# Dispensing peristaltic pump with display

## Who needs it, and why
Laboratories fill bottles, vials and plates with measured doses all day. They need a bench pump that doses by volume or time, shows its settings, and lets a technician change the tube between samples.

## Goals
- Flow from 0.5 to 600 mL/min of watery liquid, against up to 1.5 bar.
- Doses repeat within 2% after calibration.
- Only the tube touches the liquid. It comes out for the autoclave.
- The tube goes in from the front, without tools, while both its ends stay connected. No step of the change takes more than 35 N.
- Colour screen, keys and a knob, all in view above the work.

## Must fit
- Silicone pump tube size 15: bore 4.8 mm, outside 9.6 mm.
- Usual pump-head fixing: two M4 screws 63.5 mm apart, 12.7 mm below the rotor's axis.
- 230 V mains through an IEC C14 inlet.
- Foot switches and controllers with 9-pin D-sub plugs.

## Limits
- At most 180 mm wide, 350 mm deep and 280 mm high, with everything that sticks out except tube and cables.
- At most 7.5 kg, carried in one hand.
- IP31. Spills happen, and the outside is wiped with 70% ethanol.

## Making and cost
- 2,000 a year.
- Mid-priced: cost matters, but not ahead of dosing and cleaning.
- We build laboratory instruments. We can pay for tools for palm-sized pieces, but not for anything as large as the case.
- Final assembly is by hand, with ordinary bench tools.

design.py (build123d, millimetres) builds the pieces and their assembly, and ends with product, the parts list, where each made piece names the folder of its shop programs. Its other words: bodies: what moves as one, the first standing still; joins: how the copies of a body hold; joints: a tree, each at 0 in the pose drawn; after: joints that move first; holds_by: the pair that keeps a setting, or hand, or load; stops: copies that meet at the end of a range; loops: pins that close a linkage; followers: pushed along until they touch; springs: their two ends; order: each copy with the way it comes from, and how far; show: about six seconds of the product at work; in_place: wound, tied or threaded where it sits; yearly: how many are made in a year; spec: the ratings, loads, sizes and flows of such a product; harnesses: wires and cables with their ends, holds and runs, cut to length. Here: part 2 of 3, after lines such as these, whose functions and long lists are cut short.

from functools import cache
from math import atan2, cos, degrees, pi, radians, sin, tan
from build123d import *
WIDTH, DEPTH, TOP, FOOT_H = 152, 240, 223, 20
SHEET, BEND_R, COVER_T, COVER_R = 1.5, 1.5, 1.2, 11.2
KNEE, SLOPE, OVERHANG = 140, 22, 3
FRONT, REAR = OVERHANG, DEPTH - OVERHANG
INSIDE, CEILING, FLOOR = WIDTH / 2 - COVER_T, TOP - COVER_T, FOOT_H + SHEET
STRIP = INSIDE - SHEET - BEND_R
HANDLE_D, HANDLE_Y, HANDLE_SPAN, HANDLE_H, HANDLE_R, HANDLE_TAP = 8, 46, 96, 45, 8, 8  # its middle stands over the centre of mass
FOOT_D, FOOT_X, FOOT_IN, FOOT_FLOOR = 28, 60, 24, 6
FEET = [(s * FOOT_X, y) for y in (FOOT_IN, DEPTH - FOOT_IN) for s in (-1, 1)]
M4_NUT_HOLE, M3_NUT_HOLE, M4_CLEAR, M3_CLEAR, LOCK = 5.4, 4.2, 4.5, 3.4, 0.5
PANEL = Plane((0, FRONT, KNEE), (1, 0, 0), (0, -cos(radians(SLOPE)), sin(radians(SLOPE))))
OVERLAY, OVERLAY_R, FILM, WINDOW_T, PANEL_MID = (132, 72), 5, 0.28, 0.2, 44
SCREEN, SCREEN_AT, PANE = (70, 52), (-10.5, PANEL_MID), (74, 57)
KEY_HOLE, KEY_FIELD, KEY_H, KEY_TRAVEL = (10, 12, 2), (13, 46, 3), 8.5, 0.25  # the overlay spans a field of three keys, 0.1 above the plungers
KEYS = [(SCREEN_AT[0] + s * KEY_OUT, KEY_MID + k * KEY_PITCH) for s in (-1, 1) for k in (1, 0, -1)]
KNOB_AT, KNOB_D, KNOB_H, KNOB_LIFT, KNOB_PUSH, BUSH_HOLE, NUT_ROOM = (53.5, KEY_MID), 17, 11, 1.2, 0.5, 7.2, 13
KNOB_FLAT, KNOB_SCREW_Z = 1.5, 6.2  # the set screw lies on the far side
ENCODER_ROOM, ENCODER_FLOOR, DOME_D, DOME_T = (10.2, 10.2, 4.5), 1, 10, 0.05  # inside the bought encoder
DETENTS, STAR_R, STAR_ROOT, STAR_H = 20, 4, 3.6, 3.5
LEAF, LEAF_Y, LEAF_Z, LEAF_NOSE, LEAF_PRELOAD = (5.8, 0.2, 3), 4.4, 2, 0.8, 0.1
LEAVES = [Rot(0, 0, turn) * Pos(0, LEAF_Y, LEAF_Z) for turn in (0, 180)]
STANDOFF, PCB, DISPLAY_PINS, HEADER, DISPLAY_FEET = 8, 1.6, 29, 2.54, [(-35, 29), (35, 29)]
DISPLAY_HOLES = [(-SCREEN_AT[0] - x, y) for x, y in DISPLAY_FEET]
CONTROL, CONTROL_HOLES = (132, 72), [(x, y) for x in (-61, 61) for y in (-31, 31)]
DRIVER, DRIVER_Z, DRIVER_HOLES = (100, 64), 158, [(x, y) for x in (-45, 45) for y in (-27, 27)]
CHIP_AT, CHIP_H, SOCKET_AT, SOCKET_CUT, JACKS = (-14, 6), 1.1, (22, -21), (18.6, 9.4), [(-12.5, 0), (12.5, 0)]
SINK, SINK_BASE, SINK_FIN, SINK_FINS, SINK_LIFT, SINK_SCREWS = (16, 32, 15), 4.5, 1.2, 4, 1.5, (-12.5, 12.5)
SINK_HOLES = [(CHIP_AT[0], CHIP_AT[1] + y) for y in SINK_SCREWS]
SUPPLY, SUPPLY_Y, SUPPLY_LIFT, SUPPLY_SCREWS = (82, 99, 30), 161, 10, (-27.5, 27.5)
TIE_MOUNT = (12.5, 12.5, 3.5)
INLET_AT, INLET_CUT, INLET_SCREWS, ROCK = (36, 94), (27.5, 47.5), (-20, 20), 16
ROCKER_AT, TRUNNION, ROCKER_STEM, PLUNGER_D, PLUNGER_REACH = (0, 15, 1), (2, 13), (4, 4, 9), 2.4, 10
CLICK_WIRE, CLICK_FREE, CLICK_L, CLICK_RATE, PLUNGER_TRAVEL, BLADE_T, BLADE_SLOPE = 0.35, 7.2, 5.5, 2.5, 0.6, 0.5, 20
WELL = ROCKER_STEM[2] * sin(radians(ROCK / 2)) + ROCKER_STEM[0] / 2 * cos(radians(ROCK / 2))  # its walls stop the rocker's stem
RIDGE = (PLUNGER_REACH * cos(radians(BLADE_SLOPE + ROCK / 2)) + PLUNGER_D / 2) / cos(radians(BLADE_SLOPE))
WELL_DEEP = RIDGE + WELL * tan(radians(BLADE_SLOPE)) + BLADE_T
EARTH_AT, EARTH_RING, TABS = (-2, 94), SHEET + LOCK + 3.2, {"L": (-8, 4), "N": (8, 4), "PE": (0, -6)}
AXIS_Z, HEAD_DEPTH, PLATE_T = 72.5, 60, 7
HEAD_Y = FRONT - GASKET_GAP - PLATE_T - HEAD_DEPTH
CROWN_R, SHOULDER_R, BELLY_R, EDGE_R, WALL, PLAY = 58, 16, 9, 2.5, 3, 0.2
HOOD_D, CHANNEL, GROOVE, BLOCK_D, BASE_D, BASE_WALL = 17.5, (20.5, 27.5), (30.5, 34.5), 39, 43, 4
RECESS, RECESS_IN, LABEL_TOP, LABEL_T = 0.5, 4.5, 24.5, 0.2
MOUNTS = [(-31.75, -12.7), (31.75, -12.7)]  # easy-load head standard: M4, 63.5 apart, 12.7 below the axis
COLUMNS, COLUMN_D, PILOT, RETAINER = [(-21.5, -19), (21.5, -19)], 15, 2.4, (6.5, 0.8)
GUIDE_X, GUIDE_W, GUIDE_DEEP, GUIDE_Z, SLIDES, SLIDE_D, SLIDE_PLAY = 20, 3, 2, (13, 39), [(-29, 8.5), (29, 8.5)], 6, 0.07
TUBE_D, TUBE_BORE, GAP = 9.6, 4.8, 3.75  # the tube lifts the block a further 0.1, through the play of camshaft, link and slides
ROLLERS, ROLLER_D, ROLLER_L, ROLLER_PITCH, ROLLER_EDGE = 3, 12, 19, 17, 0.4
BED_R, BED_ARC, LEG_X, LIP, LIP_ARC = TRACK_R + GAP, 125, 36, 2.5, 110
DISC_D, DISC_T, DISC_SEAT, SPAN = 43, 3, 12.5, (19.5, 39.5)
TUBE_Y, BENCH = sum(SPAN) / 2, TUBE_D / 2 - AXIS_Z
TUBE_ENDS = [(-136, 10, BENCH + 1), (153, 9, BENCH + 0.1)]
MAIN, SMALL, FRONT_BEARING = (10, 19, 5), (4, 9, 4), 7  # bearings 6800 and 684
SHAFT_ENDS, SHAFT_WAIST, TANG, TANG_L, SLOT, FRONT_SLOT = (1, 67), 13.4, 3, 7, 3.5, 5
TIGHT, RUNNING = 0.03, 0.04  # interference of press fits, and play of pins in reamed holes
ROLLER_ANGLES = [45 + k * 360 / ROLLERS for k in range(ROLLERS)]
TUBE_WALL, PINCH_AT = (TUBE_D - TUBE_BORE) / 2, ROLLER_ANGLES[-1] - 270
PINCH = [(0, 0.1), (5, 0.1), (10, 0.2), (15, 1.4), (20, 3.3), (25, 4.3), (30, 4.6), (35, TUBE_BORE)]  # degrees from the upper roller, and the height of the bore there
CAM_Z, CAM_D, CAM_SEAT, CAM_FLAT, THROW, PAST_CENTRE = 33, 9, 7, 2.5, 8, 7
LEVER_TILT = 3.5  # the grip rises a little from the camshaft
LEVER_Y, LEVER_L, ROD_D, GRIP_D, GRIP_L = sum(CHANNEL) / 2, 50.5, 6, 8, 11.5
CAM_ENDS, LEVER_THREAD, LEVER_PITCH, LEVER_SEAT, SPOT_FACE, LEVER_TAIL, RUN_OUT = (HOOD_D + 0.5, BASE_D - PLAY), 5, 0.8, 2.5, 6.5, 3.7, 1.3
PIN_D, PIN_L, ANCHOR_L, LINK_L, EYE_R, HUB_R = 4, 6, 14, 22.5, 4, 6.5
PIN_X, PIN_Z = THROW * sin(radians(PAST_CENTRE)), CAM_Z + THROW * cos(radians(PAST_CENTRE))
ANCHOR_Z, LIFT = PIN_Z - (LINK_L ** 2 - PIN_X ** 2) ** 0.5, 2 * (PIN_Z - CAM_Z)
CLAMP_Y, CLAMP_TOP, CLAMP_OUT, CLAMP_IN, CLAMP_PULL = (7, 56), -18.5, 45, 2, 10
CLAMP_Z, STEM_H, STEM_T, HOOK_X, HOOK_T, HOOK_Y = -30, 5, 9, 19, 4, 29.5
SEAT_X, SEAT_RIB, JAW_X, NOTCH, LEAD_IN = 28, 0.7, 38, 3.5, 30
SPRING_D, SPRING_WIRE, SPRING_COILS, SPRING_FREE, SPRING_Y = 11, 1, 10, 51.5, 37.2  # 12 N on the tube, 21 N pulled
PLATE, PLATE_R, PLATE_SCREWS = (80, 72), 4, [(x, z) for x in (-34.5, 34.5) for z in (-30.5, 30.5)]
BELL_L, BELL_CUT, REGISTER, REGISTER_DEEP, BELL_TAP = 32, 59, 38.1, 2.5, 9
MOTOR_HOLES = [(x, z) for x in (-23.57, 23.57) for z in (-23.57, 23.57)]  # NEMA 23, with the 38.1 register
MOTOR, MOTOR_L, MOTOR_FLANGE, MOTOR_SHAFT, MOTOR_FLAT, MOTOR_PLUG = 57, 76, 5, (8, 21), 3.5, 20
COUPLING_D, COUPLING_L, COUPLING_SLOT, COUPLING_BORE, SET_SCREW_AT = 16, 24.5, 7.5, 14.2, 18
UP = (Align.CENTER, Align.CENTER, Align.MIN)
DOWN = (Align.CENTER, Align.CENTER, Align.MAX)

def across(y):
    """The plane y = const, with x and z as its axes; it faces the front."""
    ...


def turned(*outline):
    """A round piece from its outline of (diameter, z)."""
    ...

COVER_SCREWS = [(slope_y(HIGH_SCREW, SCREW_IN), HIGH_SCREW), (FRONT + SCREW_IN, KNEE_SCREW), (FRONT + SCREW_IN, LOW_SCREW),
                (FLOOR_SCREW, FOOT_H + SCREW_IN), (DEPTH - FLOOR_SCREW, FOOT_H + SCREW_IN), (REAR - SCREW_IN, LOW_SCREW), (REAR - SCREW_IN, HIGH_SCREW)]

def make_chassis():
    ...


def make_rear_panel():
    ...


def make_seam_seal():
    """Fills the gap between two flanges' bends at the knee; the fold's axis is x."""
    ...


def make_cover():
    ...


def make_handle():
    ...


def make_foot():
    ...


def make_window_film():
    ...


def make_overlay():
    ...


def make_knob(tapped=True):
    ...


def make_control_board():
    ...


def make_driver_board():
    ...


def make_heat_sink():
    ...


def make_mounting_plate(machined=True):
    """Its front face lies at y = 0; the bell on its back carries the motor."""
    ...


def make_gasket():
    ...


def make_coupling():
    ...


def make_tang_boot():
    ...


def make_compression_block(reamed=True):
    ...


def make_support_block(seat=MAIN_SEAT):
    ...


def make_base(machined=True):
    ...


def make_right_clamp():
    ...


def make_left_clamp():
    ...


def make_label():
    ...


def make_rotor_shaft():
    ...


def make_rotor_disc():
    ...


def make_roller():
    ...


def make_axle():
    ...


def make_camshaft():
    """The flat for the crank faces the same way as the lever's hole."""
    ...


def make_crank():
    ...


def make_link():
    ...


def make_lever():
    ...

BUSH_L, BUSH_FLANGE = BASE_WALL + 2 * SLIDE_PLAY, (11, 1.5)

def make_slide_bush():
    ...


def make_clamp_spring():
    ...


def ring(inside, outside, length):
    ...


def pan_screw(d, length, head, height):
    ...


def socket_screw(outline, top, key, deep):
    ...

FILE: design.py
def cap_screw(length):
    return socket_screw([(0, -length), (4, -length), (4, 0), (7, 0), (7, 4), (0, 4)], 4, 3, 2.2)


def clinch_nut(d, shank, body, height):
    return turned((d, -0.9), (shank, -0.9), (shank, 0), (body, 0), (body, height), (d, height))


def hex_nut(d, flats, height):
    with BuildPart() as nut:
        with BuildSketch():
            RegularPolygon(flats / 2, 6, major_radius=False)
            Circle(d / 2, mode=Mode.SUBTRACT)
        extrude(amount=height)
    return nut.part


def oval(r, flat):
    """Two half circles, each so far from the middle. A full circle has four edges too, so that it lofts with the others."""
    x, y = (flat, r) if flat else (r * sin(0.1), r * cos(0.1))
    side = Edge.make_three_point_arc((x, -y), (flat + r, 0), (x, y))
    top = Edge.make_line((x, y), (-x, y)) if flat else Edge.make_three_point_arc((x, y), (0, r), (-x, y))
    return Wire([edge.rotate(Axis.Z, turn) for turn in (0, 180) for edge in (side, top)])


def tube_section(turn, opening):
    """The tube so many degrees from the upper roller. It keeps its girth as the bore closes, and lies on the roller or against the bed."""
    off, flat = ROLLER_PITCH * sin(radians(turn)), pi * (TUBE_BORE - opening) / 4
    roller = ROLLER_PITCH * cos(radians(turn)) + max(ROLLER_D ** 2 / 4 - off ** 2, 0) ** 0.5
    middle = max(roller + TUBE_WALL, BED_R - TUBE_WALL - opening / 2)
    return Rot(0, PINCH_AT + turn, 0) * Pos(0, 0, middle) * Plane.YZ.location * Face(oval(opening / 2 + TUBE_WALL, flat), [oval(opening / 2, flat)])


def make_tube():
    """It lies against the bed, is pinched shut on the upper roller, passes the clamps and runs out on the bench."""
    # its two walls reach as far into the bed as they are squeezed; the shut bore is drawn as a slit, and in the clamps it is drawn round
    radius, half = BED_R - TUBE_D / 2, BED_ARC / 2
    leg = [(28.5, 0, radius / cos(radians(half)) - 28.5 * tan(radians(half))), (36, 0, -39), (57, 3, -60.5)]
    sections = [tube_section(-turn, opening) for turn, opening in PINCH[:0:-1]] + [tube_section(*row) for row in PINCH]
    with BuildPart() as tube:
        loft(sections)
        for side, section, bench, end in ((-1, sections[0], (-82, 6), TUBE_ENDS[0]), (1, sections[-1], (92, 8), TUBE_ENDS[1])):
            first, last = PINCH_AT + side * PINCH[-1][0], side * half
            with BuildLine():
                arc = ThreePointArc([Vector(0, 0, radius).rotate(Axis.Y, turn) for turn in (first, (first + last) / 2, last)])
                FilletPolyline(arc @ 1, *[(side * x, y, z) for x, y, z in leg], (*bench, BENCH + 0.1), end, radius=[30, 40, 45, 110])
            sweep(section)
    return tube.part


def make_motor():
    with BuildPart() as motor:
        with BuildSketch():
            RectangleRounded(MOTOR, MOTOR, 4.5)
        extrude(amount=MOTOR_L)
        with BuildSketch(Plane.XY.offset(MOTOR_FLANGE)):
            with Locations([(1.2 * x, 1.2 * y) for x, y in MOTOR_HOLES]):
                RectangleRounded(18.5, 18.5, 4)
        extrude(amount=MOTOR_L, mode=Mode.SUBTRACT)
        Cylinder(REGISTER / 2 - 0.02, 1.6, align=DOWN)
        with Locations((0, -MOTOR_PLUG, MOTOR_L)):
            Box(17.5, 7, 7, align=UP)
        with Locations(MOTOR_HOLES):
            Hole(M4_CLEAR / 2)
        Hole(MOTOR_SHAFT[0] / 2 + 0.03, 40)
    return motor.part


def make_motor_shaft():
    d, length = MOTOR_SHAFT
    with BuildPart() as shaft:
        add(turned((0, -length), (d - 0.02, -length), (d - 0.02, 39.9), (0, 39.9)))
        with Locations((MOTOR_FLAT + 1, 0, -length)):
            Box(2, d, 15, align=UP, mode=Mode.SUBTRACT)
    return shaft.part


def make_supply():
    w, l, h = SUPPLY
    with BuildPart() as supply:
        Box(w, l, h, align=UP)
        with Locations((0, l / 2, h)):  # step over the terminal strip
            Box(w, 26, 12, align=DOWN, mode=Mode.SUBTRACT)
        with Locations([(0, y) for y in SUPPLY_SCREWS]):
            Cylinder(1.5, 5.5, align=UP, mode=Mode.SUBTRACT)
    return supply.part


def make_inlet():
    """IEC C14 inlet under a fuse drawer and a rocker; z = 0 is the outside of the wall."""
    with BuildPart() as inlet:
        with BuildSketch():
            RectangleRounded(48, 56, 6)
            with Locations([(x, 0) for x in INLET_SCREWS]):
                Circle(M3_CLEAR / 2, mode=Mode.SUBTRACT)
        extrude(amount=3)
        with BuildSketch():
            RectangleRounded(INLET_CUT[0] - 0.4, INLET_CUT[1] - 0.4, 1)
        extrude(amount=-22)
        with BuildSketch(Plane.XY.offset(3)):
            Polygon((-12.2, -22), (12.2, -22), (12.2, -10.5), (7, -5.5), (-7, -5.5), (-12.2, -10.5), align=None)
        extrude(amount=-17, mode=Mode.SUBTRACT)
        for x, y, length in ((-7, -15.5, 12), (7, -15.5, 12), (0, -11.5, 15)):
            with Locations((x, y, -14)):
                Box(2, 4, length, align=UP)
        with Locations([(x, y, -22) for x, y in TABS.values()]):
            Box(0.8, 4.8, 7, align=DOWN)
        with Locations((0, 1, 3)):
            Box(22, 8, 0.8, align=UP)
        with Locations(ROCKER_AT):
            Box(16.2, 10.2, 10, mode=Mode.SUBTRACT)
            Box(2 * WELL, ROCKER_STEM[1] + 2 * PLAY, WELL_DEEP, align=DOWN, mode=Mode.SUBTRACT)
            Cylinder((TRUNNION[0] + RUNNING) / 2, TRUNNION[1] + PLAY, rotation=(90, 0, 0), mode=Mode.SUBTRACT)
    return inlet.part


def make_rocker():
    with BuildPart() as rocker:
        with BuildSketch(Plane.XZ):
            Polygon((-7, -1), (7, -1), (7, 4.5), (0, 2.5), (-7, 2), align=None)
        extrude(amount=5, both=True)
        Cylinder(TRUNNION[0] / 2, TRUNNION[1], rotation=(90, 0, 0))
        with Locations(Rot(0, -ROCK / 2, 0)):  # the stem holds spring and plunger
            Box(*ROCKER_STEM, align=DOWN)
            Cylinder(PLUNGER_D / 2 + RUNNING, ROCKER_STEM[2], align=DOWN, mode=Mode.SUBTRACT)
    return rocker.part


def make_rocker_plunger():
    with BuildPart() as plunger:
        Cylinder(PLUNGER_D / 2, PLUNGER_REACH - CLICK_L, align=UP)
        Sphere(PLUNGER_D / 2)
    return plunger.part


def make_contact_blade():
    """The plunger snaps over its ridge."""
    # it is drawn at rest, without its small swing onto the fixed contact
    top = [(x, -RIDGE - abs(x) * tan(radians(BLADE_SLOPE))) for x in (-WELL, 0, WELL)]
    with BuildPart() as blade:
        with BuildSketch(Plane.XZ):
            Polygon(*[(x, z - BLADE_T) for x, z in top], *top[::-1], align=None)
        extrude(amount=ROCKER_STEM[1] / 2 + PLAY, both=True)
    return blade.part


def make_signal_socket():
    """D-sub, 9 pins, with two threaded inserts; it stands on z = 0."""
    with BuildPart() as socket:
        Box(31, 12.5, STANDOFF - SHEET, align=UP)
        with Locations(JACKS):
            Hole(1.5)
        with BuildSketch(Plane.XY.offset(STANDOFF - SHEET)) as shell:
            Trapezoid(17.5, 8, 80)
            fillet(shell.vertices(), 2.4)
            for y, count in ((-1.42, 5), (1.42, 4)):
                with Locations((0, y)), GridLocations(2.77, 0, count, 1):
                    Circle(0.55, mode=Mode.SUBTRACT)
        extrude(amount=6)
    return socket.part


def make_jack_screw():
    with BuildPart() as screw:
        add([hex_nut(2.5, 4.75, 4.5), turned((0, -6), (3, -6), (3, 0.8), (0, 0.8))])
    return screw.part


def make_tie_mount():
    """The wires lie along y on its bridge."""
    with BuildPart() as mount:
        Box(*TIE_MOUNT[:2], 1.2, align=UP)
        Box(4, 6, TIE_MOUNT[2], align=UP)
        with Locations((0, 0, 1.2)):
            Box(4, 3.2, 1.4, align=UP, mode=Mode.SUBTRACT)
    return mount.part


def make_display():
    """Its cover glass stands in the panel's opening, a little behind the window film."""
    with BuildPart() as display:
        with BuildSketch():  # pin header and two threaded feet
            with Locations((0, -DISPLAY_PINS)):
                Rectangle(20.3, 2.5)
            with Locations(DISPLAY_FEET):
                Circle(2.8)
        extrude(amount=HEADER)
        with Locations((0, 0, HEADER)):
            Box(77, 64, 3.6, align=UP)
        with BuildSketch(Plane.XY.offset(HEADER)):
            RectangleRounded(*PANE, 1)
        extrude(amount=5.1)
        with Locations(DISPLAY_FEET):
            Cylinder(1.5, 4.5, align=UP, mode=Mode.SUBTRACT)
    return display.part


def make_encoder():
    with BuildPart() as encoder:
        Box(12, 12, STANDOFF - SHEET, align=UP)
        Cylinder(3.5, STANDOFF + 3.5, align=UP)
        with Locations((0, 0, STANDOFF + 3.5)):
            Hole(3.03, STANDOFF + 1.5)
        with Locations((0, 0, ENCODER_FLOOR)):
            Box(*ENCODER_ROOM, align=UP, mode=Mode.SUBTRACT)
        with Locations(LEAVES):  # the leaves are rooted in the walls
            Box(*LEAF, align=(Align.MIN, Align.CENTER, Align.MIN), mode=Mode.SUBTRACT)
    return encoder.part


def make_encoder_shaft():
    """Its pip stands on the dome, which holds the star wheel up against the housing."""
    top, foot, ceiling = STANDOFF + KNOB_LIFT + KNOB_H - 1.7, ENCODER_FLOOR + KNOB_PUSH + DOME_T, ENCODER_FLOOR + ENCODER_ROOM[2]
    with BuildPart() as shaft:
        add(turned((0, foot), (2, foot), (2, ceiling), (6, ceiling), (6, top), (0, top)))
        with BuildSketch(Plane.XY.offset(ceiling)):
            Polygon(*[Vector(0, STAR_R if k % 2 else STAR_ROOT).rotate(Axis.Z, k * 180 / DETENTS) for k in range(2 * DETENTS)], align=None)
        extrude(amount=-STAR_H)
        with Locations((0, -KNOB_FLAT - 1, top)):
            Box(6, 2, 7.5, align=DOWN, mode=Mode.SUBTRACT)
    return shaft.part


def make_detent_leaf():
    """Its nose presses into a notch of the star wheel."""
    # it is drawn unbent, with a solid nose
    flank = atan2(STAR_R * cos(pi / DETENTS) - STAR_ROOT, STAR_R * sin(pi / DETENTS))
    with BuildPart() as leaf:
        with BuildSketch():
            Rectangle(*LEAF[:2], align=(Align.MIN, Align.CENTER))
            with Locations((0, STAR_ROOT + LEAF_NOSE / cos(flank) - LEAF_PRELOAD - LEAF_Y)):
                Circle(LEAF_NOSE)
            split(bisect_by=across(LEAF[1] / 2))
        extrude(amount=LEAF[2])
    return leaf.part


def make_encoder_dome():
    with BuildPart() as dome:
        with BuildSketch(Plane.XZ):
            with BuildLine():
                arcs = [TangentArc((0, KNOB_PUSH + z), (DOME_D / 2, z), tangent=(1, 0)) for z in (0, DOME_T)]
                for end in (0, 1):
                    Line([arc @ end for arc in arcs])
            make_face()
        revolve(axis=Axis.Z)
    return dome.part


def make_key_switch():
    with BuildPart() as switch:
        Box(6, 6, 3.6, align=UP)
        with Locations((0, 0, 3.6)):
            Hole(1.78, 2.6)
    return switch.part


def make_key_plunger():
    return turned((0, 1 + KEY_TRAVEL), (3.5, 1 + KEY_TRAVEL), (3.5, KEY_H), (0, KEY_H))


# ---------------------------------------------------------------- assembly

HEAD = Pos(0, HEAD_Y, AXIS_Z)
REARWARD, FORWARD, OVER = Rot(-90, 0, 0), Rot(90, 0, 0), Rot(180, 0, 0)
RIGHTWARD = {1: Rot(0, 90, 0), -1: Rot(0, -90, 0)}
ROTOR = HEAD * REARWARD
CAM = HEAD * Pos(0, 0, CAM_Z)
FACE = PANEL.location
BOARD_FACE = FACE * Pos(0, 0, -STANDOFF)
KNOB_PLACE = FACE * Pos(*KNOB_AT, KNOB_LIFT) * Rot(0, 0, 180)
CONTROL_PLACE = BOARD_FACE * Pos(0, PANEL_MID, 0) * Rot(0, 180, 0)
DRIVER_PLACE = Pos(0, REAR - STANDOFF, DRIVER_Z) * FORWARD
INLET_PLACE = Pos(INLET_AT[0], REAR, INLET_AT[1]) * FORWARD * Rot(0, 180, 0)
ROCKER_PLACE = INLET_PLACE * Pos(*ROCKER_AT)
PLUNGER_WAY = ROCKER_PLACE * Rot(0, -ROCK / 2, 0)
MOTOR_Y = HEAD_Y + HEAD_DEPTH + BELL_L
MOTOR_PLACE = Pos(0, MOTOR_Y, AXIS_Z) * REARWARD
COUPLING_PLACE = ROTOR * Pos(0, 0, HEAD_DEPTH + 0.5)
AXLES = [ROTOR * Rot(0, 0, a) * Pos(ROLLER_PITCH, 0, TUBE_Y) for a in ROLLER_ANGLES]
SMALL_BEARINGS = [axle * Pos(0, 0, z) for axle in AXLES for z in (-ROLLER_L / 2, ROLLER_L / 2 - SMALL[2])]
MAIN_BEARINGS = [ROTOR * Pos(0, 0, y) for y in (FRONT_BEARING, BASE_D)]
HANDLE_ENDS = (HANDLE_Y, HANDLE_Y + HANDLE_SPAN)
EARTH = Pos(EARTH_AT[0], REAR, EARTH_AT[1]) * FORWARD
SUPPLY_PLACE = Pos(0, SUPPLY_Y, FLOOR + SUPPLY_LIFT)
SOCKET_PLACE = DRIVER_PLACE * Pos(*SOCKET_AT) * OVER
KNEE_FOLD = Pos(0, FRONT + BEND_R + SHEET, KNEE - (BEND_R + SHEET) * tan(radians(SLOPE / 2))) * Rot(-90 - SLOPE / 2, 0, 0)
TIES = [*[SUPPLY_PLACE * Pos(x, y, SUPPLY[2]) for x, y in ((26, 14), (-10, 14), (-26, -2))],  # mains, 24 V and motor leads; then the link, round the left side
        Pos(-64, REAR - SHEET, 130) * FORWARD, Pos(-58, 180, FLOOR), Pos(-58, 60, FLOOR), Pos(-58, FRONT + SHEET, 100) * REARWARD]

if __name__ == "__main__":
    foot, disc, roller, axle, bush = make_foot(), make_rotor_disc(), make_roller(), make_axle(), make_slide_bush()
    seam_seal, tie_mount, jack_screw, retainer = make_seam_seal(), make_tie_mount(), make_jack_screw(), ring(4, *RETAINER)
    supply_spacer, sink_spacer, supply_screw, display_screw = ring(3.2, 15, SUPPLY_LIFT), ring(3.2, 6, SINK_LIFT), pan_screw(3, 16, 5.6, 2.4), pan_screw(3, 5, 5.6, 2.4)
    screw_m4, screw_m4_long, screw_m3, screw_m3_long = pan_screw(4, 8, 8, 3.1), pan_screw(4, 12, 8, 3.1), pan_screw(3, 6, 5.6, 2.4), pan_screw(3, 8, 5.6, 2.4)
    cover_screw, lock_washer = pan_screw(4, 6, 8, 3.1), ring(4.3, 8, LOCK)
    tapping, motor_screw, head_screw = pan_screw(2.9, 13, 5.5, 2.4), cap_screw(12), cap_screw(25)
    plate_screw = socket_screw([(0, -12), (4, -12), (4, -2.48), (8.96, 0), (0, 0)], 0, 2.5, 1.8)
    nut_m4, nut_m3, standoff, washer = clinch_nut(4, M4_NUT_HOLE, 7.9, 2), clinch_nut(3, M3_NUT_HOLE, 6.3, 1.5), ring(3, M3_NUT_HOLE, STANDOFF), ring(4.3, 9, 0.8)
    main_inner, main_outer, small_inner, small_outer = ring(10, 12.9, 5), ring(13.4, 19, 5), ring(4, 5.6, 4), ring(6, 9, 4)
    key_switch, key_plunger, detent_leaf = make_key_switch(), make_key_plunger(), make_detent_leaf()
    assembly = Compound(children=[
        Location() * make_chassis(),  # Chassis-1
        Location() * make_rear_panel(),  # Rear panel-1
        Location() * make_cover(),  # Cover-1
        *[KNEE_FOLD * Rot(0, 0, turn) * Pos(STRIP, 0, 0) * seam_seal for turn in (0, 180)],  # Seam sealant
        *[Pos(s * (INSIDE - SHEET), y, z) * RIGHTWARD[-s] * nut_m4 for s in (1, -1) for y, z in COVER_SCREWS],  # Clinch nut M4
        *[Pos(x, y, FLOOR) * nut_m4 for x, y in FEET],  # Clinch nut M4
        *[Pos(x, FRONT + SHEET, AXIS_Z + z) * REARWARD * nut_m4 for x, z in PLATE_SCREWS],  # Clinch nut M4
        *[INLET_PLACE * Pos(x, 0, -SHEET) * OVER * nut_m3 for x in INLET_SCREWS],  # Clinch nut M3
        *[CONTROL_PLACE * Pos(x, y, -STANDOFF) * standoff for x, y in CONTROL_HOLES],  # Standoff
        *[DRIVER_PLACE * Pos(x, y, -STANDOFF) * standoff for x, y in DRIVER_HOLES],  # Standoff
        *[Pos(s * WIDTH / 2, y, z) * RIGHTWARD[s] * cover_screw for s in (1, -1) for y, z in COVER_SCREWS],  # Cover screw
        Pos(0, HANDLE_Y, TOP) * make_handle(),  # Handle-1
        *[Pos(0, y, CEILING - 0.8 - LOCK) * OVER * screw_m4 for y in HANDLE_ENDS],  # Handle screw
        *[Pos(0, y, CEILING - 0.8) * OVER * lock_washer for y in HANDLE_ENDS],  # Lock washer
        *[Pos(0, y, CEILING) * OVER * washer for y in HANDLE_ENDS],  # Washer
        *[Pos(x, y, 0) * foot for x, y in FEET],  # Foot
        *[Pos(x, y, FOOT_H - FOOT_FLOOR) * OVER * washer for x, y in FEET],  # Washer
        *[Pos(x, y, FOOT_H - FOOT_FLOOR - 0.8) * OVER * screw_m4_long for x, y in FEET],  # Foot screw
        FACE * make_window_film(),  # Window film-1
        FACE * Pos(0, 0, WINDOW_T) * make_overlay(),  # Key overlay-1
        CONTROL_PLACE * make_control_board(),  # Control board-1
        *[place * Pos(x, y, PCB) * screw_m3 for place, holes in ((CONTROL_PLACE, CONTROL_HOLES), (DRIVER_PLACE, DRIVER_HOLES)) for x, y in holes],  # Board screw
        BOARD_FACE * Pos(*SCREEN_AT) * make_display(),  # Display-1
        *[CONTROL_PLACE * Pos(x, y, PCB) * display_screw for x, y in DISPLAY_HOLES],  # Display screw
        *[BOARD_FACE * Pos(*key) * key_switch for key in KEYS],  # Key switch
        *[BOARD_FACE * Pos(*key) * key_plunger for key in KEYS],  # Key plunger
        BOARD_FACE * Pos(*KNOB_AT) * make_encoder(),  # Encoder-1
        KNOB_PLACE * Pos(0, 0, -KNOB_LIFT - STANDOFF) * make_encoder_shaft(),  # Encoder shaft-1
        *[BOARD_FACE * Pos(*KNOB_AT) * place * detent_leaf for place in LEAVES],  # Detent leaf
        BOARD_FACE * Pos(*KNOB_AT, ENCODER_FLOOR) * make_encoder_dome(),  # Encoder dome-1
        FACE * Pos(*KNOB_AT) * ring(7, 11, 0.5),  # Encoder washer-1
        FACE * Pos(*KNOB_AT, 0.5) * hex_nut(7, 10, 2),  # Encoder nut-1
        KNOB_PLACE * make_knob(),  # Knob-1
        KNOB_PLACE * Pos(0, -KNOB_FLAT - 6, KNOB_SCREW_Z) * FORWARD * socket_screw([(0, -6), (2.3, -6), (3, -5.65), (3, 0), (0, 0)], 0, 1.5, 2),  # Knob screw-1
        DRIVER_PLACE * make_driver_board(),  # Driver board-1
        DRIVER_PLACE * Pos(*CHIP_AT, PCB) * Box(4.4, 9.7, CHIP_H, align=UP),  # Driver chip-1
        DRIVER_PLACE * Pos(*CHIP_AT, PCB + SINK_LIFT) * Box(SINK[0], SINK[0], 0.5, align=DOWN),  # Thermal pad-1
        DRIVER_PLACE * Pos(*CHIP_AT, PCB + SINK_LIFT) * make_heat_sink(),  # Heat sink-1
        *[DRIVER_PLACE * Pos(x, y, PCB) * sink_spacer for x, y in SINK_HOLES],  # Sink spacer
        *[DRIVER_PLACE * Pos(x, y) * OVER * screw_m3_long for x, y in SINK_HOLES],  # Sink screw
        SOCKET_PLACE * make_signal_socket(),  # Signal socket-1
        *[SOCKET_PLACE * Pos(x, y, STANDOFF) * jack_screw for x, y in JACKS],  # Jack screw
        SUPPLY_PLACE * make_supply(),  # Power supply-1
        *[Pos(0, SUPPLY_Y + y, FLOOR) * supply_spacer for y in SUPPLY_SCREWS],  # Supply spacer
        *[Pos(0, SUPPLY_Y + y, FOOT_H) * OVER * supply_screw for y in SUPPLY_SCREWS],  # Supply screw
        *[place * tie_mount for place in TIES],  # Tie mount
        INLET_PLACE * make_inlet(),  # Mains inlet-1
        ROCKER_PLACE * make_rocker(),  # Mains rocker-1
        PLUNGER_WAY * Pos(0, 0, -CLICK_L) * ring(PLUNGER_D - 2 * CLICK_WIRE, PLUNGER_D, CLICK_L),  # Rocker spring-1
        PLUNGER_WAY * Pos(0, 0, -PLUNGER_REACH) * make_rocker_plunger(),  # Rocker plunger-1
        ROCKER_PLACE * make_contact_blade(),  # Contact blade-1
        *[INLET_PLACE * Pos(x, 0, 3) * screw_m3_long for x in INLET_SCREWS],  # Inlet screw
        EARTH * Cylinder(2, 12, align=UP),  # Earth stud-1
        *[EARTH * Pos(0, 0, z) * lock_washer for z in (SHEET, EARTH_RING + 0.8)],  # Lock washer
        *[EARTH * Pos(0, 0, z + LOCK) * hex_nut(4, 7, 3.2) for z in (SHEET, EARTH_RING + 0.8)],  # Earth nut
        HEAD * Pos(0, HEAD_DEPTH, 0) * make_mounting_plate(),  # Mounting plate-1
        Pos(0, FRONT, AXIS_Z) * FORWARD * make_gasket(),  # Gasket-1
        *[HEAD * Pos(x, HEAD_DEPTH, z) * FORWARD * plate_screw for x, z in PLATE_SCREWS],  # Plate screw
        MOTOR_PLACE * make_motor(),  # Motor-1
        MOTOR_PLACE * make_motor_shaft(),  # Motor shaft-1
        *[MOTOR_PLACE * Pos(x, y, MOTOR_FLANGE) * lock_washer for x, y in MOTOR_HOLES],  # Lock washer
        *[MOTOR_PLACE * Pos(x, y, MOTOR_FLANGE + LOCK) * motor_screw for x, y in MOTOR_HOLES],  # Motor screw
        COUPLING_PLACE * make_coupling(),  # Coupling-1
        COUPLING_PLACE * Pos(MOTOR_FLAT + 5, 0, SET_SCREW_AT) * RIGHTWARD[1] * socket_screw([(0, -5), (2.5, -5), (4, -4.25), (4, 0), (0, 0)], 0, 2, 2),  # Set screw-1
        HEAD * make_base(),  # Base-1
        HEAD * make_support_block(),  # Support block-1
        HEAD * make_compression_block(),  # Compression block-1
        HEAD * Pos(0, RECESS, 0) * FORWARD * make_label(),  # Label-1
        *[HEAD * Pos(x, BASE_D, z) * FORWARD * head_screw for x, z in MOUNTS],  # Head screw
        *[HEAD * Pos(x, HEAD_DEPTH - 0.5, z) * FORWARD * retainer for x, z in MOUNTS],  # Screw retainer
        *[HEAD * Pos(x, COLUMN_D + 4.5, z) * REARWARD * tapping for x, z in COLUMNS],  # Support screw
        *[HEAD * Pos(x, BASE_D - SLIDE_PLAY, z) * REARWARD * bush for x, z in SLIDES],  # Slide bush
        *[HEAD * Pos(x, BASE_D - SLIDE_PLAY + BUSH_L + BUSH_FLANGE[1], z) * REARWARD * tapping for x, z in SLIDES],  # Slide screw
        CAM * Rot(0, -LEVER_TILT, 0) * REARWARD * make_camshaft(),  # Camshaft-1
        CAM * Rot(0, PAST_CENTRE, 0) * Pos(0, CAM_ENDS[1], 0) * FORWARD * make_crank(),  # Crank-1
        HEAD * Pos(PIN_X, CAM_ENDS[1] - DISC_T, PIN_Z) * REARWARD * Cylinder(PIN_D / 2, PIN_L, align=UP),  # Crank pin-1
        HEAD * Pos(0, BASE_D + DISC_T, ANCHOR_Z) * Rot(0, degrees(atan2(PIN_X, PIN_Z - ANCHOR_Z)), 0) * FORWARD * make_link(),  # Link-1
        HEAD * Pos(0, BASE_D, ANCHOR_Z) * REARWARD * Cylinder(PIN_D / 2, ANCHOR_L, align=UP),  # Anchor pin-1
        CAM * Pos(0, LEVER_Y, 0) * Rot(0, 90 - LEVER_TILT, 0) * make_lever(),  # Lever-1
        ROTOR * make_rotor_shaft(),  # Rotor shaft-1
        ROTOR * Pos(0, 0, SHAFT_ENDS[1] - TANG_L) * make_tang_boot(),  # Tang boot-1
        *[ROTOR * Pos(0, 0, y) * disc for y in (SPAN[0] - DISC_T, SPAN[1])],  # Rotor disc
        *[place * axle for place in AXLES],  # Axle
        *[place * roller for place in AXLES],  # Roller
        *[place * small_inner for place in SMALL_BEARINGS],  # Roller bearing inner
        *[place * small_outer for place in SMALL_BEARINGS],  # Roller bearing outer
        *[place * main_inner for place in MAIN_BEARINGS],  # Main bearing inner
        *[place * main_outer for place in MAIN_BEARINGS],  # Main bearing outer
        HEAD * make_right_clamp(),  # Right clamp-1
        HEAD * make_left_clamp(),  # Left clamp-1
        HEAD * Pos(-HOOK_X, SPRING_Y, CLAMP_Z) * RIGHTWARD[1] * make_clamp_spring(),  # Clamp spring-1
        HEAD * Pos(0, TUBE_Y, 0) * make_tube(),  # Tube-1
    ])


def many(name, *numbers):
    """Copies 1 to n, or first to last."""
    first, last = numbers if len(numbers) == 2 else (1, *numbers)
    return [f"{name}-{k}" for k in range(first, last + 1)]


def made(folder, material, finish, **more):
    return {"folder": folder, "material": material, "finish": finish, **more}


def bought(name, finish=None, **more):
    return {"bought": name, **({"finish": finish} if finish else {}), **more}


def spot(place, *point):
    return [round(v, 3) for v in (place * Pos(*point)).position]


def put(copies, way, travel, **more):
    return {"put": [copies] if isinstance(copies, str) else copies, "from": list(way), "travel": travel, **more}


def led(copies, *path):
    return {"put": [copies] if isinstance(copies, str) else copies, "path": [list(move) for move in path]}


def tie(number, along, bundle):
    return {"tie": f"Tie mount-{number}", "at": spot(TIES[number - 1], 0, 0, TIE_MOUNT[2] + bundle / 2), "along": along}


def group(name, first, *steps):
    return {"group": name, "steps": [{"put": [first]}, *steps]}


STAINLESS, BAR, PPS, BRUSHED, BLACK = "stainless steel 304", "stainless steel 303", "PPS-GF40", "stainless steel", "#26272b plastic"
SPRING_STRIP = "stainless spring steel 301"
LEFT, RIGHT, AHEAD, BEHIND, ABOVE, BELOW = (-1, 0, 0), (1, 0, 0), (0, -1, 0), (0, 1, 0), (0, 0, 1), (0, 0, -1)
OUTWARD, INWARD = tuple(PANEL.z_dir), tuple(-PANEL.z_dir)
# The motor has half as much again as the 1.3 N m that a stiff tube takes at low speed; at 400 rpm its back-EMF is 20 V, and 45 W give 0.5 N m
MOTOR_NAME = "stepper motor NEMA 23, 57 x 76, 2.8 A, 3.6 mH, 1.9 N m, 24 V"
INLET_NAME = f"mains inlet IEC C14 with fuse T1A and rocker switch, 250 V, 5 N; plunger on a coil of {CLICK_RATE} N/mm, free length {CLICK_FREE}"
ENCODER_NAME, KEY_NAME = "rotary encoder EC11, 20 detents of 15 N mm, with push switch, 5 N", "tactile switch 6 x 6 x 8.5, 1.6 N"
ON_REAR = [*many("Clinch nut M4", 6, 7), *many("Clinch nut M4", 13, 14), *many("Clinch nut M3", 2), *many("Standoff", 5, 8), "Earth stud-1"]
ROLLER_SETS = range(1, ROLLERS + 1)
TERMINALS = {net: spot(SUPPLY_PLACE, 28 - 9.5 * k, SUPPLY[1] / 2 - 6, SUPPLY[2] - 12) for k, net in enumerate(("N", "L", "PE", "GND", "+24V"))}
INLET_PINS = {net: spot(INLET_PLACE, x, y, -22) for net, (x, y) in TABS.items()}
PHASES = (("B1", 1, "blue"), ("B2", 3, "red"), ("A2", 4, "green"), ("A1", 6, "black"))
LINK = (("+5V", "red", 0.15), ("GND", "black", 0.15), ("TO_PANEL", "yellow", 0.01), ("TO_DRIVE", "white", 0.01))
GRIP = spot(CAM * Rot(0, -LEVER_TILT, 0), LEVER_L - GRIP_L / 2, LEVER_Y, 0)
AGAINST_LEVER = [["Compression block-1", "Tube-1"], ["Roller-3", "Tube-1"], ["Camshaft-1", "Compression block-1"], ["Crank pin-1", "Link-1"],
                 ["Anchor pin-1", "Link-1"], ["Compression block-1", "Base-1"]]

product = {
    "name": "Dispensing peristaltic pump",
    "yearly": 2000,
    "pieces": {
        "Chassis": made("chassis", STAINLESS, BRUSHED),
        "Rear panel": made("rear_panel", STAINLESS, BRUSHED),
        "Cover": made("cover", STAINLESS, BRUSHED),
        "Handle": made("handle", STAINLESS, BRUSHED),
        "Foot": made("foot", "rubber NBR", "black rubber"),
        "Key overlay": made("key_overlay", "PET", "#d4d5d8 plastic", flexible=True),
        "Window film": made("window_film", "PET", "clear", flexible=True),
        "Knob": made("knob", "ABS", "#221f1b plastic"),
        "Control board": made("control_board", "FR4", "green"),
        "Driver board": made("driver_board", "FR4", "green"),
        "Heat sink": made("heat_sink", "aluminium 6063-T6", "aluminium"),
        "Mounting plate": made("mounting_plate", "aluminium A380", "black paint"),
        "Gasket": made("gasket", "rubber EPDM", "black rubber"),
        "Coupling": made("coupling", BAR, BRUSHED),
        "Tang boot": made("tang_boot", "rubber PU", "black rubber"),
        "Base": made("base", PPS, BLACK),
        "Support block": made("support_block", PPS, BLACK),
        "Compression block": made("compression_block", PPS, BLACK),
        "Right clamp": made("right_clamp", "acetal (POM)", BLACK),
        "Left clamp": made("left_clamp", "acetal (POM)", BLACK),
        "Clamp spring": made("clamp_spring", STAINLESS, BRUSHED),
        "Label": made("label", "PET", "#e4e4e8 plastic", flexible=True),
        "Slide bush": made("slide_bush", BAR, BRUSHED),
        "Camshaft": made("camshaft", BAR, BRUSHED),
        "Crank": made("crank", STAINLESS, BRUSHED),
        "Link": made("link", "phosphor bronze", "bronze"),
        "Lever": made("lever", BAR, BRUSHED),
        "Rotor shaft": made("rotor_shaft", BAR, BRUSHED),
        "Rotor disc": made("rotor_disc", STAINLESS, BRUSHED),
        "Axle": made("axle", BAR, BRUSHED),
        "Roller": made("roller", STAINLESS, BRUSHED),
        "Tube": bought("silicone pump tube size 15, 4.8 x 9.6, 55 Shore A", "#e2e4e8 plastic", material="silicone", tube=TUBE_D, flexible=True),
        "Motor": bought(MOTOR_NAME, "black paint", grams=1150),
        "Motor shaft": bought(MOTOR_NAME, "steel"),
        "Power supply": bought("enclosed switching power supply 230 V to 24 V 50 W", "aluminium", grams=250,
                               threads=[{"male": False, "d": 3, "pitch": 0.5, "from": [0, y, 0], "to": [0, y, 5.5]} for y in SUPPLY_SCREWS]),
        "Mains inlet": bought(INLET_NAME, "black plastic", grams=35),
        "Mains rocker": bought(INLET_NAME, "black plastic", grams=1),
        "Rocker spring": bought(INLET_NAME, "steel", material="spring steel"),
        "Rocker plunger": bought(INLET_NAME, "white plastic", material="PA6"), "Contact blade": bought(INLET_NAME, "brass", material="brass C260"),

        "Display": bought("TFT display module 3.5 inch, 320 x 240, SPI, 5 V 0.6 W", "#1712d2 plastic", grams=45,
                          threads=[{"male": False, "d": 3, "pitch": 0.5, "from": [x, y, 0], "to": [x, y, 4.5]} for x, y in DISPLAY_FEET]),
        "Key switch": bought(KEY_NAME, "black plastic"),
        "Key plunger": bought(KEY_NAME, "black plastic"),
        "Encoder": bought(ENCODER_NAME, "zinc", grams=4, threads=[{"male": True, "d": 7, "pitch": 0.75, "from": [0, 0, STANDOFF - SHEET], "to": [0, 0, STANDOFF + 3.5]}]),
        "Encoder shaft": bought(ENCODER_NAME, "aluminium", grams=1),
        "Detent leaf": bought(ENCODER_NAME, BRUSHED, material=SPRING_STRIP, flexible=True), "Encoder dome": bought(ENCODER_NAME, BRUSHED, material=SPRING_STRIP, flexible=True),
        "Encoder nut": bought("panel nut M7 x 0.75", "zinc steel", threads=[{"male": False, "d": 7, "pitch": 0.75, "from": [0, 0, 0], "to": [0, 0, 2]}]),
        "Driver chip": bought("stepper driver chip DRV8452SPWP, 2 W", "black plastic"),
        "Signal socket": bought("D-sub socket, 9 pins, upright", "zinc steel", grams=8,
                                threads=[{"male": False, "d": 3, "pitch": 0.5, "from": [x, y, STANDOFF - SHEET], "to": [x, y, 0]} for x, y in JACKS]),
        "Jack screw": bought("D-sub jack screw, stud M3 x 6", "zinc steel", threads=[{"male": True, "d": 3, "pitch": 0.5, "from": [0, 0, 0], "to": [0, 0, -6]}]),
        "Thermal pad": bought("self-adhesive insulating thermal pad 16 x 16 x 0.5", "grey rubber", material="silicone"),
        "Sink spacer": bought("spacer 3.2 x 6 x 1.5", "aluminium"), "Supply spacer": bought("spacer 3.2 x 15 x 10", "aluminium"),
        "Tie mount": bought("self-adhesive cable tie mount 12.5 x 12.5", "white plastic", material="PA6"),
        "Encoder washer": bought("nylon sealing washer 7 x 11 x 0.5", "white plastic", material="PA6"),
        "Screw retainer": bought("nylon retaining washer for M4", "white plastic", material="PA6"),
        "Seam sealant": bought("polyurethane seam sealant", "grey rubber", material="rubber PU"),
        "Main bearing inner": bought("BEARING 6800"), "Main bearing outer": bought("BEARING 6800"),
        "Roller bearing inner": bought("BEARING 684"), "Roller bearing outer": bought("BEARING 684"),
        "Crank pin": bought("ISO2338 4x6", BRUSHED), "Anchor pin": bought("ISO2338 4x14", BRUSHED),
        "Clinch nut M4": bought("CLINCH M4", BRUSHED), "Clinch nut M3": bought("CLINCH M3", BRUSHED),  # all clinched parts in the hardened grade for stainless sheet
        "Standoff": bought("STANDOFF M3x8", BRUSHED), "Earth stud": bought("STUD M4x12", BRUSHED),
        "Earth nut": bought("ISO4032 M4"), "Lock washer": bought("toothed lock washer DIN 6798 A, M4", "zinc steel"), "Washer": bought("ISO7089 M4"),
        "Cover screw": bought("ISO7045 M4x6", BRUSHED), "Handle screw": bought("ISO7045 M4x8", BRUSHED), "Foot screw": bought("ISO7045 M4x12", BRUSHED),
        "Board screw": bought("ISO7045 M3x6"), "Supply screw": bought("ISO7045 M3x16", BRUSHED), "Inlet screw": bought("ISO7045 M3x8", BRUSHED),
        "Display screw": bought("ISO7045 M3x5"), "Sink screw": bought("ISO7045 M3x8"),
        "Plate screw": bought("ISO10642 M4x12", BRUSHED), "Motor screw": bought("ISO4762 M4x12"), "Head screw": bought("ISO4762 M4x25", BRUSHED),
        "Set screw": bought("ISO4026 M4x5"), "Knob screw": bought("ISO4026 M3x6"),  # the coupling's set screw and the lever also have threadlocker
        "Support screw": bought("TAPPING 2.9x13", BRUSHED), "Slide screw": bought("TAPPING 2.9x13", BRUSHED),
    },
    "bodies": {
        "frame": ["Chassis-1"],
        "block": ["Compression block-1", "Label-1", *many("Slide bush", 2), *many("Slide screw", 2)],
        "lever": ["Camshaft-1", "Crank-1", "Crank pin-1", "Lever-1"], "link": ["Link-1"],
        "motor": ["Motor shaft-1", "Coupling-1", "Set screw-1", "Tang boot-1", "Rotor shaft-1", *many("Rotor disc", 2), *many("Axle", ROLLERS),
                  *many("Main bearing inner", 2), *many("Roller bearing inner", 2 * ROLLERS)],
        **{f"roller {k}": [f"Roller-{k}", *many("Roller bearing outer", 2 * k - 1, 2 * k)] for k in ROLLER_SETS},
        "right clamp": ["Right clamp-1"], "left clamp": ["Left clamp-1"],
        "knob": ["Knob-1", "Knob screw-1", "Encoder shaft-1"], "rocker": ["Mains rocker-1"], "plunger": ["Rocker plunger-1"],
        **{f"key {k}": [f"Key plunger-{k}"] for k in range(1, 7)},
    },
    "joins": [
        ["Rear panel-1", "Chassis-1", "weld"],  # spot welds in the lap
        *[[copy, "Rear panel-1" if copy in ON_REAR else "Chassis-1", "press"] for copy in (*many("Clinch nut M4", 22), *many("Clinch nut M3", 2), *many("Standoff", 8), "Earth stud-1")],
        ["Window film-1", "Chassis-1", "glue"], ["Key overlay-1", "Window film-1", "glue"], ["Label-1", "Compression block-1", "glue"], ["Thermal pad-1", "Heat sink-1", "glue"],
        *[[copy, "Chassis-1", "glue"] for copy in (*many("Seam sealant", 2), *many("Tie mount", 5, 7))],
        *[[copy, "Power supply-1", "glue"] for copy in many("Tie mount", 3)], ["Tie mount-4", "Rear panel-1", "glue"],
        *[[copy, "Control board-1", "solder"] for copy in ("Display-1", "Encoder-1", *many("Key switch", 6))],
        ["Driver chip-1", "Driver board-1", "solder"], ["Signal socket-1", "Driver board-1", "solder"],
        ["Crank-1", "Camshaft-1", "press"], ["Crank pin-1", "Crank-1", "press"], ["Anchor pin-1", "Base-1", "press"],
        *[[f"Screw retainer-{k}", f"Head screw-{k}", "press"] for k in (1, 2)],
        *[[copy, "Rotor shaft-1", "press"] for copy in (*many("Rotor disc", 2), *many("Main bearing inner", 2))],
        *[[axle, disc, "press"] for axle in many("Axle", ROLLERS) for disc in many("Rotor disc", 2)],
        *[[f"Roller bearing outer-{2 * k - j}", f"Roller-{k}", "press"] for k in ROLLER_SETS for j in (0, 1)],
    ],
    "joints": [
        {"name": "rotor", "type": "hinge", "on": "frame", "moves": "motor", "at": spot(HEAD, 0, BASE_D, 0), "axis": BEHIND},
        *[{"name": f"roller {k}", "type": "hinge", "on": "motor", "moves": f"roller {k}", "at": spot(place, 0, 0, 0), "axis": BEHIND} for k, place in zip(ROLLER_SETS, AXLES)],
        {"name": "lift", "type": "slide", "on": "frame", "moves": "block", "at": spot(HEAD, 0, BASE_D, SLIDES[0][1]), "axis": ABOVE},
        {"name": "link", "type": "hinge", "on": "frame", "moves": "link", "at": spot(HEAD, 0, BASE_D + DISC_T / 2, ANCHOR_Z), "axis": AHEAD},
        # shut, the tube holds the lever on its stop, past dead centre; open, its own weight does
        {"name": "lever", "type": "hinge", "on": "block", "moves": "lever", "at": spot(CAM, 0, LEVER_Y, 0), "axis": AHEAD, "range": [0, 180]},
        *[{"name": f"{side} clamp", "type": "slide", "on": "frame", "moves": f"{side} clamp", "at": spot(HEAD, s * SEAT_X, BASE_D + STEM_T / 2, CLAMP_Z),
           "axis": [s, 0, 0], "range": [-CLAMP_IN, CLAMP_PULL]} for side, s in (("right", 1), ("left", -1))],
        {"name": "knob", "type": "turn-slide", "on": "frame", "moves": "knob", "at": spot(FACE, *KNOB_AT, 0), "axis": INWARD, "range": [0, KNOB_PUSH],
         "holds_by": ["Detent leaf-1", "Encoder shaft-1"]},
        {"name": "power", "type": "hinge", "on": "frame", "moves": "rocker", "at": spot(ROCKER_PLACE, 0, 0, 0), "axis": ABOVE, "range": [0, ROCK]},
        {"name": "plunger", "type": "slide", "on": "rocker", "moves": "plunger", "at": spot(PLUNGER_WAY, 0, 0, -CLICK_L), "axis": tuple(Plane(PLUNGER_WAY).z_dir), "range": [0, PLUNGER_TRAVEL]},
        *[{"name": f"key {k}", "type": "slide", "on": "frame", "moves": f"key {k}", "at": spot(FACE, *key, 0), "axis": INWARD, "range": [0, KEY_TRAVEL]} for k, key in enumerate(KEYS, 1)],
    ],
    "loops": [{"between": ["link", "lever"], "at": spot(HEAD, PIN_X, BASE_D + DISC_T / 2, PIN_Z), "axis": BEHIND}],
    "stops": [{"joint": "lever", "at": at, "between": ["Lever-1", "Compression block-1"]} for at in (0, 180)]
             + [{"joint": "power", "at": at, "between": ["Mains rocker-1", "Mains inlet-1"]} for at in (0, ROCK)]
             + [{"joint": f"{side.lower()} clamp", "at": at, "between": [f"{side} clamp-1", stop]} for side in ("Right", "Left") for at, stop in ((-CLAMP_IN, "Base-1"), (CLAMP_PULL, "Support block-1"))],
    "followers": [{"joint": "plunger", "between": ["Rocker plunger-1", "Contact blade-1"], "toward": -1}],
    "springs": [{"copy": "Clamp spring-1", "from": ["right clamp", spot(HEAD, -HOOK_X, SPRING_Y, CLAMP_Z)], "to": ["left clamp", spot(HEAD, HOOK_X, SPRING_Y, CLAMP_Z)]},
                {"copy": "Rocker spring-1", "from": ["plunger", spot(PLUNGER_WAY, 0, 0, -CLICK_L)], "to": ["rocker", spot(PLUNGER_WAY, 0, 0, 0)]}],
    "order": [
        {"put": ["Chassis-1"]}, put("Rear panel-1", BEHIND, 30),
        led(many("Clinch nut M4", 4), (-10, 0, 0), (0, 60, 0), (0, 0, TOP)), led(many("Clinch nut M4", 5, 7), (-10, 0, 0), (0, 0, TOP)),
        led(many("Clinch nut M4", 8, 11), (10, 0, 0), (0, 60, 0), (0, 0, TOP)), led(many("Clinch nut M4", 12, 14), (10, 0, 0), (0, 0, TOP)),
        led(many("Clinch nut M4", 15, 16), (0, 0, 20), (0, 40, 0), (0, 0, TOP)), put(many("Clinch nut M4", 17, 18), ABOVE, TOP),
        led(many("Clinch nut M4", 19, 22), (0, 50, 0), (0, 0, TOP)), led(many("Clinch nut M3", 2), (0, -10, 0), (0, 0, TOP)),
        put(many("Standoff", 4), OUTWARD, 15), put([*many("Standoff", 5, 8), "Earth stud-1"], BEHIND, 20),
        {"put": many("Seam sealant", 2), "in_place": "poured"}, put("Tie mount-4", AHEAD, 25), put(many("Tie mount", 5, 6), ABOVE, TOP), led("Tie mount-7", (0, 60, 0), (0, 0, TOP)),
        put(many("Foot", 4), BELOW, 20), put(many("Washer", 3, 6), BELOW, 20), put(many("Foot screw", 4), BELOW, 30),
        group("drive", "Mounting plate-1",
              {"group": "motor", "steps": [{"put": ["Motor-1", "Motor shaft-1"]}, put("Coupling-1", AHEAD, 20), put("Set screw-1", RIGHT, 10)]},
              put("@motor", BEHIND, 40), put(many("Lock washer", 5, 8), BEHIND, 85), put(many("Motor screw", 4), BEHIND, 85), put("Gasket-1", BEHIND, 120)),
        put("@drive", AHEAD, 120), put(many("Plate screw", 4), AHEAD, 20),
        group("control", "Control board-1", put("Display-1", OUTWARD, 10), put(many("Display screw", 2), INWARD, 10), put([*many("Key switch", 6), *many("Key plunger", 6)], OUTWARD, 10),
              put(["Encoder-1", "Encoder shaft-1", *many("Detent leaf", 2), "Encoder dome-1"], OUTWARD, 10)),
        put("@control", INWARD, 40), led(many("Board screw", 4), tuple(-15 * PANEL.z_dir), (0, 60, 0), (0, 0, TOP)), put("Encoder washer-1", OUTWARD, 15), put("Encoder nut-1", OUTWARD, 15),
        put("Window film-1", OUTWARD, 20), put("Key overlay-1", OUTWARD, 20), put("Knob-1", OUTWARD, 15), put("Knob screw-1", PANEL.y_dir, 10),
        put(many("Supply spacer", 2), ABOVE, 20), put("Power supply-1", ABOVE, 20), put(many("Supply screw", 2), BELOW, 20), put(many("Tie mount", 3), ABOVE, TOP),
        group("driver", "Driver board-1", put("Driver chip-1", AHEAD, 5), put("Signal socket-1", BEHIND, 10), put("Thermal pad-1", AHEAD, 20),
              put(many("Sink spacer", 2), AHEAD, 20), put("Heat sink-1", AHEAD, 20), put(many("Sink screw", 2), BEHIND, 15)),
        put("@driver", AHEAD, 30), put(many("Board screw", 5, 8), AHEAD, 15), put(many("Jack screw", 2), BEHIND, 15),
        put(["Mains inlet-1", "Mains rocker-1", "Rocker spring-1", "Rocker plunger-1", "Contact blade-1"], BEHIND, 30), put(many("Inlet screw", 2), BEHIND, 15),
        put("Lock washer-3", AHEAD, 15), put("Earth nut-1", AHEAD, 15), put("Lock washer-4", AHEAD, 15), put("Earth nut-2", AHEAD, 15),
        group("cover", "Cover-1", put("Handle-1", ABOVE, 10), put(many("Washer", 2), BELOW, 10), put(many("Lock washer", 2), BELOW, 10), put(many("Handle screw", 2), BELOW, 15)),
        put("@cover", ABOVE, 210), put(many("Cover screw", 7), RIGHT, 15), put(many("Cover screw", 8, 14), LEFT, 15),
        *[group(f"roller {k}", f"Roller-{k}", put([f"Roller bearing {part}-{2 * k}" for part in ("inner", "outer")], BEHIND, 10), put(f"Axle-{k}", AHEAD, 30),
                put([f"Roller bearing {part}-{2 * k - 1}" for part in ("inner", "outer")], AHEAD, 10)) for k in ROLLER_SETS],
        group("rotor", "Rotor shaft-1", put("Rotor disc-2", BEHIND, 30), *[put(f"@roller {k}", AHEAD, 45) for k in ROLLER_SETS], put("Rotor disc-1", AHEAD, 25),
              put(["Main bearing inner-1", "Main bearing outer-1"], AHEAD, 15), put(["Main bearing inner-2", "Main bearing outer-2"], BEHIND, 30)),
        group("crank", "Crank-1", put("Crank pin-1", BEHIND, 10)), group("cam", "Camshaft-1", put("@crank", BEHIND, 10)),
        group("block", "Compression block-1", put("@cam", BEHIND, 30), put("Lever-1", (cos(radians(LEVER_TILT)), 0, sin(radians(LEVER_TILT))), 50), put("Label-1", AHEAD, 5)),
        group("clamps", "Left clamp-1", led("Clamp spring-1", (-9, 0, 0), (0, 0, 20)), led("Right clamp-1", (-8.5, 0, 0), (0, 0, 20))),
        group("front", "Support block-1", put("@block", ABOVE, 65)),
        group("head", "Base-1", put("Anchor pin-1", AHEAD, 45), put("Link-1", AHEAD, 35), put("@clamps", AHEAD, 50), put("@rotor", AHEAD, 60),
              put(many("Head screw", 2), AHEAD, 40), put(many("Screw retainer", 2), BEHIND, 15), put("Tang boot-1", BEHIND, 10),
              put("@front", AHEAD, 55), put(many("Support screw", 2), BEHIND, 60), put(many("Slide bush", 2), BEHIND, 25), put(many("Slide screw", 2), BEHIND, 30)),
        put("@head", AHEAD, 20),
        {"put": ["Tube-1"], "in_place": "threaded"},  # laid in from the front as a loop, with the lever open and the clamps pulled
    ],
    "harnesses": [
        {"name": "Mains", "after": "Earth nut-1",
         "ends": {"inlet": {"on": "Mains inlet-1", "by": "spade 4.8", "at": spot(INLET_PLACE, 0, 0, -22), "out": AHEAD, "pins": INLET_PINS},
                  "supply": {"on": "Power supply-1", "by": "ferrule", "at": TERMINALS["L"], "out": ABOVE, "pins": {net: TERMINALS[net] for net in ("L", "N", "PE")}},
                  "earth": {"on": "Earth stud-1", "by": "ring M4", "at": spot(EARTH, 0, 0, EARTH_RING), "out": BELOW, "row": AHEAD}},
         "holds": {"tie": tie(1, BEHIND, 5.8)},
         "runs": [{"via": ["inlet", 70, "tie", 42, "supply"], "cover": "sleeve"}, ["inlet", 90, "earth"]],
         "wires": [["L", "inlet.L", "supply.L", "0.75 mm2 brown", 0.4], ["N", "inlet.N", "supply.N", "0.75 mm2 blue", 0.4],
                   ["PE", "inlet.PE", "earth.1", "0.75 mm2 green-yellow"], ["PE", "inlet.PE", "supply.PE", "0.75 mm2 green-yellow"]]},
        {"name": "24 V", "after": "Earth nut-2",
         "ends": {"supply": {"on": "Power supply-1", "by": "ferrule", "at": TERMINALS["GND"], "out": ABOVE, "pins": {net: TERMINALS[net] for net in ("GND", "+24V")}},
                  "driver": {"board": "Driver board-1", "ref": "J1"}},
         "holds": {"tie": tie(2, AHEAD, 3.6)},
         "runs": [{"via": ["supply", 40, "tie", 115, "driver"], "cover": "twisted"}],
         "wires": [["+24V>VIN", "supply.+24V", "driver.1", "AWG20 red", 1.8], ["GND", "supply.GND", "driver.2", "AWG20 black", 1.8]]},
        {"name": "Motor", "after": "Earth nut-2",
         "ends": {"driver": {"board": "Driver board-1", "ref": "J2"},
                  "motor": {"on": "Motor-1", "by": "JST XH 6", "at": spot(MOTOR_PLACE, 0, -MOTOR_PLUG, MOTOR_L + 7), "out": BEHIND, "row": RIGHT}},
         "holds": {"tie": tie(3, AHEAD, 4.4)},
         "runs": [{"via": ["driver", 135, "tie", 72, "motor"], "cover": "sleeve"}],
         "wires": [[net, f"driver.{k}", f"motor.{pin}", f"AWG22 {colour}", 2.8] for k, (net, pin, colour) in enumerate(PHASES, 1)]},
        {"name": "Link", "after": "Earth nut-2",
         "ends": {"driver": {"board": "Driver board-1", "ref": "J3"}, "panel": {"board": "Control board-1", "ref": "J1"}},
         "holds": {"rear": tie(4, BELOW, 3), "floor 1": tie(5, AHEAD, 3), "floor 2": tie(6, AHEAD, 3), "front": tie(7, ABOVE, 3)},
         "runs": [{"via": ["driver", 90, "rear", 135, "floor 1", 125, "floor 2", 105, "front", 80, "panel"], "cover": "grey sleeve"}],
         "wires": [[net, f"driver.{k}", f"panel.{k}", f"AWG26 {colour}", amps] for k, (net, colour, amps) in enumerate(LINK, 1)]},
    ],
    "spec": {
        "volts": 230, "watts": 45, "ip": 31, "grams": 6800, "rpm": 400, "bar": 1.5,
        "wetted": ["Tube-1"], "meets": ["water", "ethanol", "autoclave"], "range_c": [0, 121],  # only the tube is autoclaved
        "mates": [["Mounting plate-1", "NEMA 23"]],
